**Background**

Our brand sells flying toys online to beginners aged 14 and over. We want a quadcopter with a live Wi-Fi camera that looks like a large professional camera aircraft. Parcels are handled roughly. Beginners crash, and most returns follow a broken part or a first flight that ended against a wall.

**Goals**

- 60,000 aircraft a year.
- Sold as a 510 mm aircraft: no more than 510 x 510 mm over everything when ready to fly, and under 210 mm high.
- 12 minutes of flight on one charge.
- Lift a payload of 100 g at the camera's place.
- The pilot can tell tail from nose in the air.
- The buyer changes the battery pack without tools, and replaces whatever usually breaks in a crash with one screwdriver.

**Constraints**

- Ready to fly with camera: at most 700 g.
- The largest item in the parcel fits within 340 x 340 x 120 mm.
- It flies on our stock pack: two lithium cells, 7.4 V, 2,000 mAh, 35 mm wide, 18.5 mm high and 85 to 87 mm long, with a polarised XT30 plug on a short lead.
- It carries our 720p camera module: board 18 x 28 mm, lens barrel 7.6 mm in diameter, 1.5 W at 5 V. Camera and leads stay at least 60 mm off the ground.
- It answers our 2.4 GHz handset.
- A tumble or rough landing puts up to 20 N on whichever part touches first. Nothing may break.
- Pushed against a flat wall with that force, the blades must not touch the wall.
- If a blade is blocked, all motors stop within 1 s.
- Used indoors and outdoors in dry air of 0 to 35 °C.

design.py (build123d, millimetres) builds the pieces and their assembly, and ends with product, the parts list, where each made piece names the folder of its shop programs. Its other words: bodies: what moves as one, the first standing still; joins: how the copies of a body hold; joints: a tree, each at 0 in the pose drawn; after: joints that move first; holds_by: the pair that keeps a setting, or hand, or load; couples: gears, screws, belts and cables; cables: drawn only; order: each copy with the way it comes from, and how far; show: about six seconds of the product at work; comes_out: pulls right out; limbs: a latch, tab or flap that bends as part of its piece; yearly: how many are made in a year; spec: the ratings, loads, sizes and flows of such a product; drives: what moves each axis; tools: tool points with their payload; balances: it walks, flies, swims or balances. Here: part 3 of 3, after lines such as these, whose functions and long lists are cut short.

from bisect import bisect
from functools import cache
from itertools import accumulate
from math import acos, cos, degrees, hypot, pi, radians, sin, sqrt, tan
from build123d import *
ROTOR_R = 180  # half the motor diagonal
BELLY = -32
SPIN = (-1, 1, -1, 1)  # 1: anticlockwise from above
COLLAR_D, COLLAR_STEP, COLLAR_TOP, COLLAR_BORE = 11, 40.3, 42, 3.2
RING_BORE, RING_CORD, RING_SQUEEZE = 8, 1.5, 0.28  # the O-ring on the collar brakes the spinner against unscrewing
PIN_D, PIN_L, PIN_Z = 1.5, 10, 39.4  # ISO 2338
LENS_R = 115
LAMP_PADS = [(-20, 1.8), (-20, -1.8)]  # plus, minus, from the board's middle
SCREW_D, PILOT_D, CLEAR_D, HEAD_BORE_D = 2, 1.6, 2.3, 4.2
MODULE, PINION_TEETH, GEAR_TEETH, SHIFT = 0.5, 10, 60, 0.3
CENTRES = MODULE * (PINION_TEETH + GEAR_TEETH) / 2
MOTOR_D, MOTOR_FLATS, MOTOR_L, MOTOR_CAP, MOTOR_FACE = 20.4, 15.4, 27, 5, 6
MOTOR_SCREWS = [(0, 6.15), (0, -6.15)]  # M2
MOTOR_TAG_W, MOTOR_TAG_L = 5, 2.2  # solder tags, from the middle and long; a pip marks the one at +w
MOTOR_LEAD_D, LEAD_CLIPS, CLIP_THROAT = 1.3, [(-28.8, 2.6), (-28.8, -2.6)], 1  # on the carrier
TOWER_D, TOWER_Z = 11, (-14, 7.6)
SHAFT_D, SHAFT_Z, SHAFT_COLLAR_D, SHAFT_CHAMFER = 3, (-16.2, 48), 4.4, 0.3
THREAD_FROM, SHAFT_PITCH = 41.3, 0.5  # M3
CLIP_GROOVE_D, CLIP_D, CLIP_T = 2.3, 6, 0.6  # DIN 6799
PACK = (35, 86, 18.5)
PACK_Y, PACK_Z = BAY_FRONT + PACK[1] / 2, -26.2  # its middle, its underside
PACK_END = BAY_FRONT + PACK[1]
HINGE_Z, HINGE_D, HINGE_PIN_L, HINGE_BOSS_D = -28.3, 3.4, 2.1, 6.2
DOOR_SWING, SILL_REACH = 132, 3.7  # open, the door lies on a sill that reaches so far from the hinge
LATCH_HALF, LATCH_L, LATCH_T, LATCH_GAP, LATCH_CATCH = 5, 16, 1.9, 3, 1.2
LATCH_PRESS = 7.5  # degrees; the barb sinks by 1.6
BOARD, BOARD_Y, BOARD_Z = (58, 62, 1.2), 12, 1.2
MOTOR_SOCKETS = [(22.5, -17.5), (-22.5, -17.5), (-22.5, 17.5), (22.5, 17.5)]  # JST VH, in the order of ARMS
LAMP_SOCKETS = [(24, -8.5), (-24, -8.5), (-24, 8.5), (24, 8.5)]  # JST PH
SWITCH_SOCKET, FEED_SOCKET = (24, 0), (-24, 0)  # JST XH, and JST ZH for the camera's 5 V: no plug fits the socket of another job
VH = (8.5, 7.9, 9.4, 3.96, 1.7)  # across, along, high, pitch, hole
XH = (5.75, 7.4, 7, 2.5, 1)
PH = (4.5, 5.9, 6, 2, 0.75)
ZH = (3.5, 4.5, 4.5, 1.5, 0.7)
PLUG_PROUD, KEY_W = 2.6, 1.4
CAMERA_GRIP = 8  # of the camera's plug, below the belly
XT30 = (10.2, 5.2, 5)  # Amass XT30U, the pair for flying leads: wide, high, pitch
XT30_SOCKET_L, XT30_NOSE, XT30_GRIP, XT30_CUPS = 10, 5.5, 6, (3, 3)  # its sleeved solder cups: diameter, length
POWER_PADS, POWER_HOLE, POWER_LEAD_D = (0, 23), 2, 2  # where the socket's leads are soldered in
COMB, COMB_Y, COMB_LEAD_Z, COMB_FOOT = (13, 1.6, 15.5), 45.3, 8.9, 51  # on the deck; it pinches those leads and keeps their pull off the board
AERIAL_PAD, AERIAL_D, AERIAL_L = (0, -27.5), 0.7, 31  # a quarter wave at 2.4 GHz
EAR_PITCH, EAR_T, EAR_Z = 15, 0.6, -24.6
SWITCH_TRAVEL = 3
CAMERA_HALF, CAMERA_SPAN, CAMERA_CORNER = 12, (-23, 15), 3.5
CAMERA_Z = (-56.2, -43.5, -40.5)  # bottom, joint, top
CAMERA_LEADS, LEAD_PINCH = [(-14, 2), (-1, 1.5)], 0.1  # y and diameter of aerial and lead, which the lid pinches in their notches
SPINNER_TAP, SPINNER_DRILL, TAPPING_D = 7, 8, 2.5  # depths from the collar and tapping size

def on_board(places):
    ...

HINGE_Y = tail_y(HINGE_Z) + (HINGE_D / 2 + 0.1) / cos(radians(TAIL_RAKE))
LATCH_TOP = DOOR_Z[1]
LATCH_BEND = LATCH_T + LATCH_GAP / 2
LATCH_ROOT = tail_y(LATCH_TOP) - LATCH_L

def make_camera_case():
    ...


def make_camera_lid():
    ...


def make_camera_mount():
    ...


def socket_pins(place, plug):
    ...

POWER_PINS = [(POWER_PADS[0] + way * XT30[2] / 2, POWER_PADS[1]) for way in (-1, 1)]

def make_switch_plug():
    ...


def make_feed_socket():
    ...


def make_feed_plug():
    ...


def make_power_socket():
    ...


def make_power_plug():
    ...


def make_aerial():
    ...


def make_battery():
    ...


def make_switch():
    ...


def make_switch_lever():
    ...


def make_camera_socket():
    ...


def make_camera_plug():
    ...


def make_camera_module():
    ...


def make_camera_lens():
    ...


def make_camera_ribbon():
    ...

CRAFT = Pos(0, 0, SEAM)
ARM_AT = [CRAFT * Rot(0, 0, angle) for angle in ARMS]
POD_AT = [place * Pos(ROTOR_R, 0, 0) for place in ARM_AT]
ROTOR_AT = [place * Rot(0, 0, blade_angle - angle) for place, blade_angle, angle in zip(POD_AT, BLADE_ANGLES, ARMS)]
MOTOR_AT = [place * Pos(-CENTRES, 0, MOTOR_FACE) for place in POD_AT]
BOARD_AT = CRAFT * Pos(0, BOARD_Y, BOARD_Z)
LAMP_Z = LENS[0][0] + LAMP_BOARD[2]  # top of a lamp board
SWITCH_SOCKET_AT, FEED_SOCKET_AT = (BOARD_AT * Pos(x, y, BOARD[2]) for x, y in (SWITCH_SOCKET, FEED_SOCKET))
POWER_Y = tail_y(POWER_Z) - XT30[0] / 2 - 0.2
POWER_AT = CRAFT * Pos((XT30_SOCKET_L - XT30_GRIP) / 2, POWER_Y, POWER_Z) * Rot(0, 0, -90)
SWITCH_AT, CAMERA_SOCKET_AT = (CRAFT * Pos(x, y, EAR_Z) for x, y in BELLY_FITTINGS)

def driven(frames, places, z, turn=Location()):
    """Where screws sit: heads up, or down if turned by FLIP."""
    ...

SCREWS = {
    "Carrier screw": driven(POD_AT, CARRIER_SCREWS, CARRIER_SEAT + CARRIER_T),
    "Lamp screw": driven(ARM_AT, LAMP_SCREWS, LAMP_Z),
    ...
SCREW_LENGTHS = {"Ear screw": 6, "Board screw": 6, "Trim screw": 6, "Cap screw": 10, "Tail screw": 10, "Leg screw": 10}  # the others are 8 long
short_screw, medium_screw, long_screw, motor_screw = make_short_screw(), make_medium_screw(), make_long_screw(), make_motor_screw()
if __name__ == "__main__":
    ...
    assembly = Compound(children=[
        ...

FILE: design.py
        SWITCH_SOCKET_AT * make_switch_plug(),  # Switch plug-1
        FEED_SOCKET_AT * make_feed_socket(),  # Feed socket-1
        FEED_SOCKET_AT * make_feed_plug(),  # Feed plug-1
        BOARD_AT * Pos(*AERIAL_PAD) * make_aerial(),  # Aerial-1
        POWER_AT * make_power_socket(),  # Power socket-1
        POWER_AT * make_power_plug(),  # Power plug-1
        CRAFT * Pos(0, PACK_Y, PACK_Z) * make_battery(),  # Battery-1
        SWITCH_AT * make_switch(),  # Power switch-1
        SWITCH_AT * make_switch_lever(),  # Switch lever-1
        CAMERA_SOCKET_AT * make_camera_socket(),  # Camera socket-1
        CAMERA_SOCKET_AT * make_camera_plug(),  # Camera plug-1
        CRAFT * make_camera_mount(),  # Camera mount-1
        CRAFT * make_camera_lid(),  # Camera lid-1
        CRAFT * make_camera_case(),  # Camera case-1
        CRAFT * make_camera_module(),  # Camera module-1
        CRAFT * make_camera_lens(),  # Camera lens-1
        CRAFT * make_camera_ribbon(),  # Camera ribbon-1
        *[place * motor_screw for place in driven(MOTOR_AT, MOTOR_SCREWS, TOWER_Z[1] - MOTOR_FACE)],  # Motor screw
        *[place * medium_screw for place in SCREWS["Carrier screw"]],  # Carrier screw
        *[place * medium_screw for place in SCREWS["Lamp screw"]],  # Lamp screw
        *[place * short_screw for place in SCREWS["Ear screw"]],  # Ear screw
        *[place * medium_screw for place in SCREWS["Deck screw"]],  # Deck screw
        *[place * short_screw for place in SCREWS["Board screw"]],  # Board screw
        *[place * long_screw for place in SCREWS["Cap screw"]],  # Cap screw
        *[place * medium_screw for place in SCREWS["Stalk screw"]],  # Stalk screw
        *[place * medium_screw for place in SCREWS["Shell screw"]],  # Shell screw
        *[place * short_screw for place in SCREWS["Trim screw"]],  # Trim screw
        *[place * medium_screw for place in SCREWS["Cover screw"]],  # Cover screw
        *[place * long_screw for place in SCREWS["Tail screw"]],  # Tail screw
        *[place * medium_screw for place in SCREWS["Guard screw"]],  # Guard screw
        *[place * long_screw for place in SCREWS["Leg screw"]],  # Leg screw
        *[place * medium_screw for place in SCREWS["Camera screw"]],  # Camera screw
    ])


# ---- Product

ROTORS = ("front left", "front right", "rear right", "rear left")
PROPELLERS = ("Propeller A-1", "Propeller B-1", "Propeller A-2", "Propeller B-2")
POLES = ("red", "black")
ABOVE_IT, BELOW_IT, BEFORE_IT, BEHIND_IT = [0, 0, 1], [0, 0, -1], [0, -1, 0], [0, 1, 0]


def copies(name, first=1, count=None):
    return [f"{name}-{first + k}" for k in range(count or len(SCREWS[name]))]


def share(name, n, each):
    """The copies that belong to arm n."""
    return copies(name, (n - 1) * each + 1, each)


def spot(frame, *point):
    return [round(v, 2) for v in (frame * Pos(*point)).position]


def heading(frame, *way):
    return [round(v, 3) for v in ((frame * Pos(*way)).position - frame.position).normalized()]


def put(names, way=None, travel=0):
    return {"put": names, "from": way, "travel": travel} if way else {"put": names}


def made(name, material, finish, **words):
    return {name: {"folder": name.lower().replace(" ", "_"), "material": material, "finish": finish, **words}}


def bought(name, unit, material, finish, grams, **words):
    return {name: {"bought": unit, "material": material, "finish": finish, "grams": grams, **words}}


def lead(d, colour, *stations):
    """A cable through stations (frame, point, direction); those at the XT30 pair go with the door."""
    return {"d": d, "finish": f"{colour} plastic", "through": [["door" if frame is POWER_AT else "frame", spot(frame, *point), heading(frame, *way)] for frame, point, way in stations]}


def from_plug(place, plug, pole, toward, radius):
    """A lead leaves its plug upward and bends over toward a place."""
    x, y = socket_pins(place, plug)[pole]
    top = Vector(x, y + BOARD_Y, BOARD_Z + BOARD[2] + plug[2] + PLUG_PROUD)
    way = Vector(toward.X - top.X, toward.Y - top.Y).normalized()
    return (CRAFT, top, (0, 0, 1)), (CRAFT, top + (way + Vector(0, 0, 1)) * radius, way)


def motor_lead(k, pole):
    """Plus on the marked tag (+w) turns a motor clockwise from above, and its rotor anticlockwise.
    So red goes to that tag under the B propellers and black under the A propellers: diagonal motors are wired alike."""
    way = SPIN[k] if POLES[pole] == "red" else -SPIN[k]
    frame, clip_r, w = ARM_AT[k], ROTOR_R + LEAD_CLIPS[0][0], LEAD_CLIPS[0][1] * way
    tag_r, tag_w, tag_z = ROTOR_R - CENTRES - 0.2, MOTOR_TAG_W * way, MOTOR_FACE - MOTOR_L - 1.7
    slack = [((r, w, z), (1, 0, 0)) for r, z in ((78, -4), (97, 13.5), (118, -1.5))]  # lets the drive be lifted out of its pod to change the motor
    route = [((56, w, 18 - 2 * pole), (1, 0, -0.2)), *slack, ((clip_r - 6, w, 6.6), (1, 0, 0)), ((clip_r, w, 0.6), (0, 0, -1)), ((clip_r, w, tag_z + 6.5), (0, 0, -1)), ((clip_r + 6.5, 0.75 * tag_w, tag_z), (1, 0.3 * way, 0)), ((tag_r, tag_w, tag_z), (1, 0.2 * way, 0))]
    return lead(MOTOR_LEAD_D, POLES[pole], *from_plug(MOTOR_SOCKETS[k], VH, pole, (frame * Pos(*route[0][0])).position, 6.5 - 1.8 * pole), *[(frame, *station) for station in route])


def lamp_lead(k, pole):
    frame, (r, w) = ARM_AT[k], LAMP_PADS[pole]
    route = [((50, -w / 3, 11), (1, 0, -0.3)), ((88, -w / 3, 1.2), (1, 0, -0.1)), ((LENS_R + r, -w, LAMP_Z), (0, 0, -1))]
    return lead(0.9, POLES[pole], *from_plug(LAMP_SOCKETS[k], PH, pole, (frame * Pos(*route[0][0])).position, 4), *[(frame, *station) for station in route])


def belly_lead(side, pole):
    """From the main board down past its edge to the switch (side 0) or the camera's socket (1)."""
    way, frame = 1 - 2 * side, (SWITCH_AT, CAMERA_SOCKET_AT)[side]
    beside = Vector(way * 32.3, BOARD_Y + 2 * pole - 1, (12, 9.5)[side])
    end = ((0, 3 * pole, 7.5), (0, 2 * pole - 1, 3.5))[side]
    return lead(0.9, POLES[pole], *from_plug((SWITCH_SOCKET, FEED_SOCKET)[side], (XH, ZH)[side], pole, beside, 4), (CRAFT, beside, (0, 0, -1)), (CRAFT, (way * 31, beside.Y, -6), (-0.2 * way, 0, -1)), (frame, end, (0, 0, -1)))


POWER_BEND = 3.2 * POWER_LEAD_D


def xt30_end(pole, way):
    """A lead comes down beside the XT30 pair and turns into the plug (way 1) or the socket (-1); red lies forward."""
    x, z = (1 - 2 * pole) * XT30[2] / 2, XT30[1] / 2
    y = way * ((XT30_GRIP if way > 0 else XT30_SOCKET_L) + XT30_CUPS[1])
    return (POWER_AT, (x, y + way * POWER_BEND, z + POWER_BEND), (0, 0, -1)), (POWER_AT, (x, y, z), (0, -way, 0))


def power_lead(pole):
    """The socket's flying lead: from the main board through the deck's comb, and in a loop under the roof of the tail that lets it reach 45 outside."""
    x, y = on_board(POWER_PINS)[pole]
    top, loop_y = BOARD_Z + BOARD[2], POWER_Y + (pole - 0.5) * XT30[2]
    held = [((x, y, top), (0, 0, 1)), ((x, y + COMB_LEAD_Z - top, COMB_LEAD_Z), (0, 1, 0)), ((x, COMB_Y + 2, COMB_LEAD_Z), (0, 1, 0))]
    loop = [((x / 2 + 8, loop_y, 18.5), (0, 0, 1)), ((-5, loop_y, 27), (-1, 0, 0)), ((-17.4, loop_y, 17), (0, 0, -1))]
    return lead(POWER_LEAD_D, POLES[pole], *[(CRAFT, *station) for station in held + loop], *xt30_end(pole, -1))


def pack_lead(pole):
    """From the top of the pack's rear end, in a loop to its plug."""
    x, top, loop_y = 12 + 3 * pole, PACK_Z + PACK[2], POWER_Y + (pole - 0.5) * XT30[2]
    loop = [((x, PACK_END - 3, top), (0, 0, 1)), ((x, 46, 12), (0, 0, 1)), ((x + 2, (46 + loop_y) / 2, 20 + 2 * pole), (0.3, 1, 0)), ((17.4, loop_y + 3, 12), (0, 0, -1))]
    return lead(POWER_LEAD_D, POLES[pole], *[(CRAFT, *station) for station in loop], *xt30_end(pole, 1))


def camera_lead(k, colour, *stations):
    y, d = CAMERA_LEADS[k]
    notch = [(CRAFT, (-CAMERA_HALF + x, y, CAMERA_Z[1] - (d - LEAD_PINCH) / 2), (-1, 0, 0)) for x in (3, -1)]
    return lead(d, colour, *notch, *stations)


CABLES = [
    *[motor_lead(k, pole) for k in range(4) for pole in (0, 1)],
    *[lamp_lead(k, pole) for k in range(4) for pole in (0, 1)],
    *[belly_lead(side, pole) for side in (0, 1) for pole in (0, 1)],
    *[power_lead(pole) for pole in (0, 1)],
    *[pack_lead(pole) for pole in (0, 1)],
    camera_lead(1, "black", (CRAFT, (-19.5, -2, -52), (0, -0.1, -1)), (CRAFT, (-25, 1, -59), (-1, 0.6, 0)), (CRAFT, (-29, 6, -52), (0.2, 0.5, 1)),
                (CAMERA_SOCKET_AT, (0, 0, BELLY - EAR_Z - CAMERA_GRIP), (0, 0, 1))),
    camera_lead(0, "light grey", (CRAFT, (-20, -14.5, -45), (-1, -0.1, -0.1)), (CRAFT, (-28, -15, -51), (-0.4, 0, -1)), (CRAFT, (-29.5, -15, -57), (-0.2, 0, -1))),  # Wi-Fi aerial
]


def drive_steps(n):
    """Drive n is built aside; its gears are already pressed on, and slide into mesh by hand.
    A tube anvil comes up the empty tower and backs the upper bearing's inner ring while the shaft goes in.
    The lower bearing follows under a flat punch on both its rings, with the shaft's tip and the carrier on the nest."""
    outer, inner = share("Bearing outer ring", n, 2), share("Bearing inner ring", n, 2)
    return {"group": f"drive {n}", "steps": [
        put([f"Carrier-{n}"]),
        put([outer[1], inner[1]], ABOVE_IT, 12),
        put([f"@spindle {n}"], ABOVE_IT, 35),
        put([outer[0], inner[0]], BELOW_IT, 8),
        put([f"E-clip-{n}"], heading(POD_AT[n - 1], 1, 0, 0), 10),
        put([f"@motor {n}"], BELOW_IT, 35),
        put(share("Motor screw", n, 2), ABOVE_IT, 12),
    ]}


FOUR = (1, 2, 3, 4)
four = lambda name: copies(name, 1, 4)
WHITE, CLEAR, BLACK = "#ecebef plastic", "clear", "black plastic"
MOTOR_UNIT = "brushed DC motor 132, 7.4 V, 40000 rpm, 0.33 ohm, 40 W, with carbon brushes, marked plus tag, knurled shaft end and suppression capacitor"
BEARING_UNIT = "ball bearing 693ZZ 3 x 8 x 4"
CAMERA_UNIT = "Wi-Fi camera module 720p, 5 V, 1.5 W"
SWITCH_UNIT = "slide switch SPDT with ears, 3 mm travel, 50 V 0.5 A"
VH_UNIT, XH_UNIT, PH_UNIT, ZH_UNIT = (f"JST {series} header and plug, 2 poles, {amps} A" for series, amps in (("VH", 10), ("XH", 3), ("PH", 2), ("ZH", 1)))
XT30_UNIT, PANEL_UNIT = "XT30U polarised socket and plug for flying leads, 15 A, 30 A peak", "polarised panel socket with ears and keyed plug, 2 poles at 2 mm, 2 A"
M3 = {"d": SHAFT_D, "pitch": SHAFT_PITCH}

product = {
    "name": "Toy quadcopter with Wi-Fi camera, 510 mm",
    "yearly": 60000,
    "pieces": {
        **made("Lower shell", "ABS", WHITE), **made("Upper shell", "ABS", WHITE), **made("Pod cover", "ABS", WHITE),
        **made("Tail panel", "ABS", WHITE), **made("Battery door", "ABS", WHITE), **made("Bay deck", "ABS", WHITE), **made("Pack pad", "foam", "black rubber"),
        **made("Mushroom stalk", "PA6-GF30", WHITE), **made("Mushroom cap", "ABS", WHITE),
        **made("Leg", "ABS", WHITE), **made("Guard", "PP", WHITE), **made("Rotor trim", "ABS", "chrome"),
        **made("Arm lens", "PC", CLEAR), **made("Top lens", "PC", CLEAR),
        **made("Carrier", "PA6-GF30", BLACK), **made("Main gear", "acetal (POM)", WHITE), **made("Pinion", "brass C360", "brass"),
        **made("Rotor shaft", "stainless steel 420", "stainless steel", threads=[{"male": True, **M3, "from": [0, 0, SHAFT_Z[1]], "to": [0, 0, THREAD_FROM]}]),
        **made("Propeller A", "PP", WHITE), **made("Propeller B", "PP", WHITE), **made("Drive collar", "acetal (POM)", WHITE),
        **made("Spinner", "ABS", WHITE, threads=[{"male": False, **M3, "from": [0, 0, COLLAR_TOP], "to": [0, 0, COLLAR_TOP + SPINNER_TAP]}]),
        **made("Camera mount", "ABS", WHITE), **made("Camera lid", "ABS", WHITE), **made("Camera case", "ABS", WHITE),
        **made("Main board", "FR4", "green plastic"), **made("Lamp board", "FR4", "white plastic"),
        **bought("Motor", MOTOR_UNIT, "steel", "zinc steel", 23, threads=[{"male": False, "d": 2, "pitch": 0.4, "from": [x, y, 0], "to": [x, y, -3.5]} for x, y in MOTOR_SCREWS]),
        **bought("Motor shaft", MOTOR_UNIT, "steel", "steel", 0.8),
        **bought("Bearing outer ring", BEARING_UNIT, "steel", "steel", 0.55), **bought("Bearing inner ring", BEARING_UNIT, "steel", "steel", 0.25),
        **bought("Board damper", "silicone anti-vibration grommet, 4 bore, for a 5.2 hole in a 1.2 board", "silicone", "blue rubber", 0.15),
        **bought("Motor socket", VH_UNIT, "PA6", "white plastic", 0.6), **bought("Motor plug", VH_UNIT, "PA6", "white plastic", 0.6),
        **bought("Signal socket", PH_UNIT, "PA6", "white plastic", 0.15), **bought("Signal plug", PH_UNIT, "PA6", "white plastic", 0.15),
        **bought("Switch socket", XH_UNIT, "PA6", "white plastic", 0.25), **bought("Switch plug", XH_UNIT, "PA6", "white plastic", 0.25),
        **bought("Feed socket", ZH_UNIT, "PA6", "white plastic", 0.07), **bought("Feed plug", ZH_UNIT, "PA6", "white plastic", 0.07),
        **bought("Power socket", XT30_UNIT, "PA6", "yellow plastic", 1.2), **bought("Power plug", XT30_UNIT, "PA6", "yellow plastic", 1),
        **bought("Battery", "lithium-ion battery pack 2S, 7.4 V, 2000 mAh, 25C, with protection board, thermistor, balance socket, pull tab and a lead with a keyed plug", "lithium cell", "blue plastic", 105),
        **bought("Power switch", SWITCH_UNIT, "steel", "zinc steel", 1), **bought("Switch lever", SWITCH_UNIT, "acetal (POM)", BLACK, 0.1),
        **bought("Camera socket", PANEL_UNIT, "PA6", "white plastic", 0.3), **bought("Camera plug", PANEL_UNIT, "PA6", BLACK, 0.15),

        **bought("Camera module", CAMERA_UNIT, "FR4", "grey plastic", 6), **bought("Camera lens", CAMERA_UNIT, "glass", BLACK, 0.006), **bought("Camera ribbon", CAMERA_UNIT, "polyimide", "#c8601c plastic", 0.1),
        **bought("Aerial", "wire aerial 2.4 GHz, tinned copper", "copper", "white plastic", 0.1),
        "E-clip": {"bought": f"DIN6799 {CLIP_GROOVE_D}"},
        "Cross pin": {"bought": f"ISO2338 {PIN_D}x{PIN_L}"},
        "O-ring": {"bought": f"ORING {RING_BORE}x{RING_CORD}"},
        "Board washer": {"bought": "ISO7089 M2.5"},
        "Motor screw": {"bought": "ISO7045 M2x4"},  # sold with a locking patch on the thread
        **{name: {"bought": f"TAPPING {SCREW_D}x{SCREW_LENGTHS.get(name, 8)}"} for name in SCREWS},
    },
    "bodies": {
        "frame": ["Lower shell-1"],
        **{f"{name} rotor": [f"{piece}-{n}" for piece in ("Rotor shaft", "Main gear", "E-clip", "Drive collar", "Cross pin", "O-ring", "Spinner")] + [PROPELLERS[n - 1], *share("Bearing inner ring", n, 2)] for n, name in zip(FOUR, ROTORS)},
        **{f"{name} armature": [f"Motor shaft-{n}", f"Pinion-{n}"] for n, name in zip(FOUR, ROTORS)},
        "door": ["Battery door-1", "Pack pad-1", "Power socket-1", "Power plug-1"],
        "pack": ["Battery-1"],  # its leads and plug come out with it, once unplugged
        "switch lever": ["Switch lever-1"],
    },
    "joins": [
        *[[f"Pinion-{n}", f"Motor shaft-{n}", "press"] for n in FOUR],
        *[[f"Main gear-{n}", f"Rotor shaft-{n}", "press"] for n in FOUR],
        *[[ring, f"Carrier-{n}", "press"] for n in FOUR for ring in share("Bearing outer ring", n, 2)],
        *[[ring, f"Rotor shaft-{n}", "press"] for n in FOUR for ring in share("Bearing inner ring", n, 2)],  # a close push fit; collar and clip hold them endwise
        *[[f"E-clip-{n}", f"Rotor shaft-{n}", "snap"] for n in FOUR],
        *[[lens, "Upper shell-1", "glue"] for lens in four("Top lens")],
        *[[socket, "Main board-1", "solder"] for socket in (*four("Motor socket"), *four("Signal socket"), "Switch socket-1", "Feed socket-1", "Aerial-1")],
        ["Pack pad-1", "Battery door-1", "glue"],  # self-adhesive
        ["Power socket-1", "Battery door-1", "rests"],
    ],
    "joints": [
        *[{"name": f"{name} rotor", "type": "hinge", "on": "frame", "moves": f"{name} rotor", "at": spot(place, 0, 0, 0), "axis": [0, 0, spin]} for name, place, spin in zip(ROTORS, POD_AT, SPIN)],
        *[{"name": f"{name} motor", "type": "hinge", "on": "frame", "moves": f"{name} armature", "at": spot(place, 0, 0, 0), "axis": [0, 0, spin]} for name, place, spin in zip(ROTORS, MOTOR_AT, SPIN)],
        {"name": "door", "type": "hinge", "on": "frame", "moves": "door", "at": spot(CRAFT, 0, HINGE_Y, HINGE_Z), "axis": [-1, 0, 0], "range": [0, DOOR_SWING], "after": {"latch": LATCH_PRESS}, "holds_by": ["Battery door-1", "Tail panel-1"]},
        {"name": "pack", "type": "slide", "on": "frame", "moves": "pack", "at": spot(CRAFT, 0, PACK_Y, PACK_Z), "axis": [0, 1, 0], "range": [0, 110], "comes_out": True, "after": {"latch": LATCH_PRESS, "door": DOOR_SWING}},
        {"name": "switch", "type": "slide", "on": "frame", "moves": "switch lever", "at": spot(SWITCH_AT, 0, 0, 0), "axis": [0, 1, 0], "range": [0, SWITCH_TRAVEL], "holds_by": ["Switch lever-1", "Power switch-1"]},
    ],
    "limbs": [{"name": "latch", "of": "Battery door-1", "box": [[-LATCH_HALF - 0.5, LATCH_ROOT + LATCH_BEND, LATCH_TOP - LATCH_T - 0.6], [LATCH_HALF + 0.5, 80, LATCH_TOP + 2]], "at": spot(CRAFT, 0, LATCH_ROOT + LATCH_BEND, LATCH_TOP - LATCH_T / 2), "axis": [-1, 0, 0], "range": [0, LATCH_PRESS]}],
    "couples": [{"follows": f"{name} motor", "drive": f"{name} rotor", "ratio": -GEAR_TEETH / PINION_TEETH, "between": [f"Pinion-{n}", f"Main gear-{n}"]} for n, name in zip(FOUR, ROTORS)],
    # The motor gives 1.73 mN m for each ampere over 0.5. Through 6:1 at 90%, 3.4 A give the rated torque and 5.3 A the peak, which at 5000 rpm takes 7.2 V.
    # Full throttle is 5190 rpm at 7.4 V and 4830 at 6.8 V: 11.2 and 9.7 N of thrust in all.
    "drives": [{"joint": f"{name} rotor", "by": [f"Motor-{n}", f"Motor shaft-{n}"], "rated": 0.027, "peak": 0.045, "speed": 30000, "brake": False} for n, name in zip(FOUR, ROTORS)],
    "tools": [{"on": "Camera mount-1", "at": spot(CRAFT, 0, 0, CAMERA_Z[2]), "payload_kg": 0.1}],
    "balances": True,
    # Supply rails
    #   VBAT, 7.4 V, 10 A mean and 22 A peak: from the pack by 18 AWG silicone leads and the keyed XT30 pair, through a 25 A fuse to the main board's planes.
    #   VSW, 7.4 V, 0.45 A: VBAT through a 1 A fuse and the belly switch (28 AWG pair, JST XH); it feeds both regulators and the lamps.
    #   3.3 V, 60 mA: regulator on VSW, for controller, shunt amplifiers, inertial sensor and radio.
    #   5 V, 0.3 A: low-drop regulator on VSW, by a JST ZH and a 28 AWG pair to the belly socket, and by the camera's keyed lead to the camera.
    #     The controller cuts it whenever the motors stop, and after five minutes without take-off.
    # Loads
    #   Motors, 3.4 A in hover and 5.3 A at the peak torque: each a low-side MOSFET over a 10 milliohm shunt, a flyback diode, a JST VH and a 22 AWG pair along its arm.
    #     Each shunt has its own amplifier, 0.2 V an ampere, and analogue input; the controller shortens the pulses to keep a motor under 9 A, where it would stall at 22 A.
    #   Lamp boards, 30 mA each: one shared MOSFET, a JST PH and a 28 AWG pair along each arm.
    #   Inertial sensor and radio are on the main board; the radio has a wire aerial. There are no brakes or encoders.
    # Stop
    #   Blocked rotor: if a motor draws over two thirds of the stall current for its pulse width for 0.5 s, all gates are cut until the handset arms them again.
    #   Flat pack: the lamps flash from 6.8 V, corrected for the measured current. At 6.4 V, or a second after the signal is lost, the craft levels and sinks under power;
    #     the gates are cut once the inertial sensor feels it land.
    #   The handset's stop cuts the gates at once; with the switch off, resistors hold them low.
    "cables": CABLES,
    "order": [
        *[{"group": f"motor {n}", "steps": [put([f"Motor-{n}", f"Motor shaft-{n}"]), put([f"Pinion-{n}"], ABOVE_IT, 12)]} for n in FOUR],
        *[{"group": f"spindle {n}", "steps": [put([f"Rotor shaft-{n}"]), put([f"Main gear-{n}"], ABOVE_IT, 45)]} for n in FOUR],
        *[drive_steps(n) for n in FOUR],
        *[{"group": f"cover {n}", "steps": [put([f"Pod cover-{n}"]), put([f"Rotor trim-{n}"], BELOW_IT, 25), put([f"Trim screw-{n}"], ABOVE_IT, 12)]} for n in FOUR],
        {"group": "main board", "steps": [
            put(["Main board-1"]),
            put([*four("Motor socket"), *four("Signal socket"), "Switch socket-1", "Feed socket-1"], ABOVE_IT, 15),
            put(["Aerial-1"], ABOVE_IT, 8),
            put(four("Board damper"), ABOVE_IT, 8),
        ]},
        {"group": "mushroom", "steps": [put(["Mushroom cap-1"]), put(["Mushroom stalk-1"], BELOW_IT, 15), put(["Cap screw-1"], BELOW_IT, 12)]},
        {"group": "top", "steps": [put(["Upper shell-1"]), put(four("Top lens"), BELOW_IT, 20), put(["@mushroom"], ABOVE_IT, 15), put(["Stalk screw-1"], BELOW_IT, 45)]},
        {"group": "tail", "steps": [
            put(["Tail panel-1"]),
            put(["Battery door-1"], BEFORE_IT, 30),
            put(["Pack pad-1"], BEFORE_IT, 10),
            put(["Power socket-1", "Power plug-1"], BEFORE_IT, 20),
        ]},
        {"group": "camera", "steps": [
            put(["Camera mount-1"]),
            put(["Camera lid-1"], BELOW_IT, 10),
            put(copies("Camera screw", 1, 2), BELOW_IT, 12),
            put(["Camera module-1", "Camera lens-1", "Camera ribbon-1"], BELOW_IT, 15),
            put(["Camera case-1"], BELOW_IT, 20),
            put(copies("Camera screw", 3, 2), BELOW_IT, 18),
        ]},
        put(["Lower shell-1"]),
        put(four("Arm lens"), ABOVE_IT, 30),
        put(four("Lamp board"), ABOVE_IT, 15),
        put(copies("Lamp screw"), ABOVE_IT, 18),
        put(["Power switch-1", "Switch lever-1"], ABOVE_IT, 40),
        put(["Camera socket-1"], ABOVE_IT, 40),
        put(copies("Ear screw"), ABOVE_IT, 35),
        *[put([f"@drive {n}"], ABOVE_IT, 35) for n in FOUR],
        put(copies("Carrier screw"), ABOVE_IT, 55),
        put(["Bay deck-1"], ABOVE_IT, 15),
        put(copies("Deck screw"), ABOVE_IT, 15),
        put(["@main board"], ABOVE_IT, 15),
        put(four("Board washer"), ABOVE_IT, 15),
        put(copies("Board screw"), ABOVE_IT, 20),
        *[put(plugs, ABOVE_IT, 15) for plugs in (four("Motor plug"), [*four("Signal plug"), "Switch plug-1", "Feed plug-1"])],
        put(["@top"], ABOVE_IT, 55),
        put(copies("Shell screw"), BELOW_IT, 40),
        *[put([f"@cover {n}"], ABOVE_IT, 55) for n in FOUR],
        put(four("Cover screw"), ABOVE_IT, 15),
        put(["Battery-1"], BEHIND_IT, 120),  # the buyer fits pack and plug last, through the open door
        put(["@tail"], BEHIND_IT, 35),
        put(copies("Tail screw"), BEHIND_IT, 15),
        put(four("Leg"), BELOW_IT, 10),
        put(copies("Leg screw"), BELOW_IT, 30),
        *[put([f"Guard-{n}"], heading(POD_AT[n - 1], 1, 0, 0), 20) for n in FOUR],
        put(copies("Guard screw"), BELOW_IT, 20),
        put(list(PROPELLERS), ABOVE_IT, 30),
        put(four("Drive collar"), ABOVE_IT, 18),
        put(four("O-ring"), ABOVE_IT, 12),
        *[put([f"Cross pin-{n}"], heading(ROTOR_AT[n - 1], 1, 0, 0), 14) for n in FOUR],
        put(four("Spinner"), ABOVE_IT, 14),
        put(["@camera"], BELOW_IT, 15),
        put(copies("Camera screw", 5, 2), BELOW_IT, 30),
        put(["Camera plug-1"], BELOW_IT, 12),
    ],
    "show": [
        {"move": {"switch": SWITCH_TRAVEL}, "seconds": 0.5},
        {"light": True, "seconds": 0.5},
        {"move": {f"{name} rotor": 360 for name in ROTORS}, "seconds": 1.5},
        {"move": {f"{name} rotor": 2520 for name in ROTORS}, "seconds": 3.5, "steady": True},
    ],
    "spec": {
        "grams": 640,
        "size": [508, 508, 190],
        "volts": 7.4,
        "watts": 76,
        "run_hours": 0.17,
    },
}
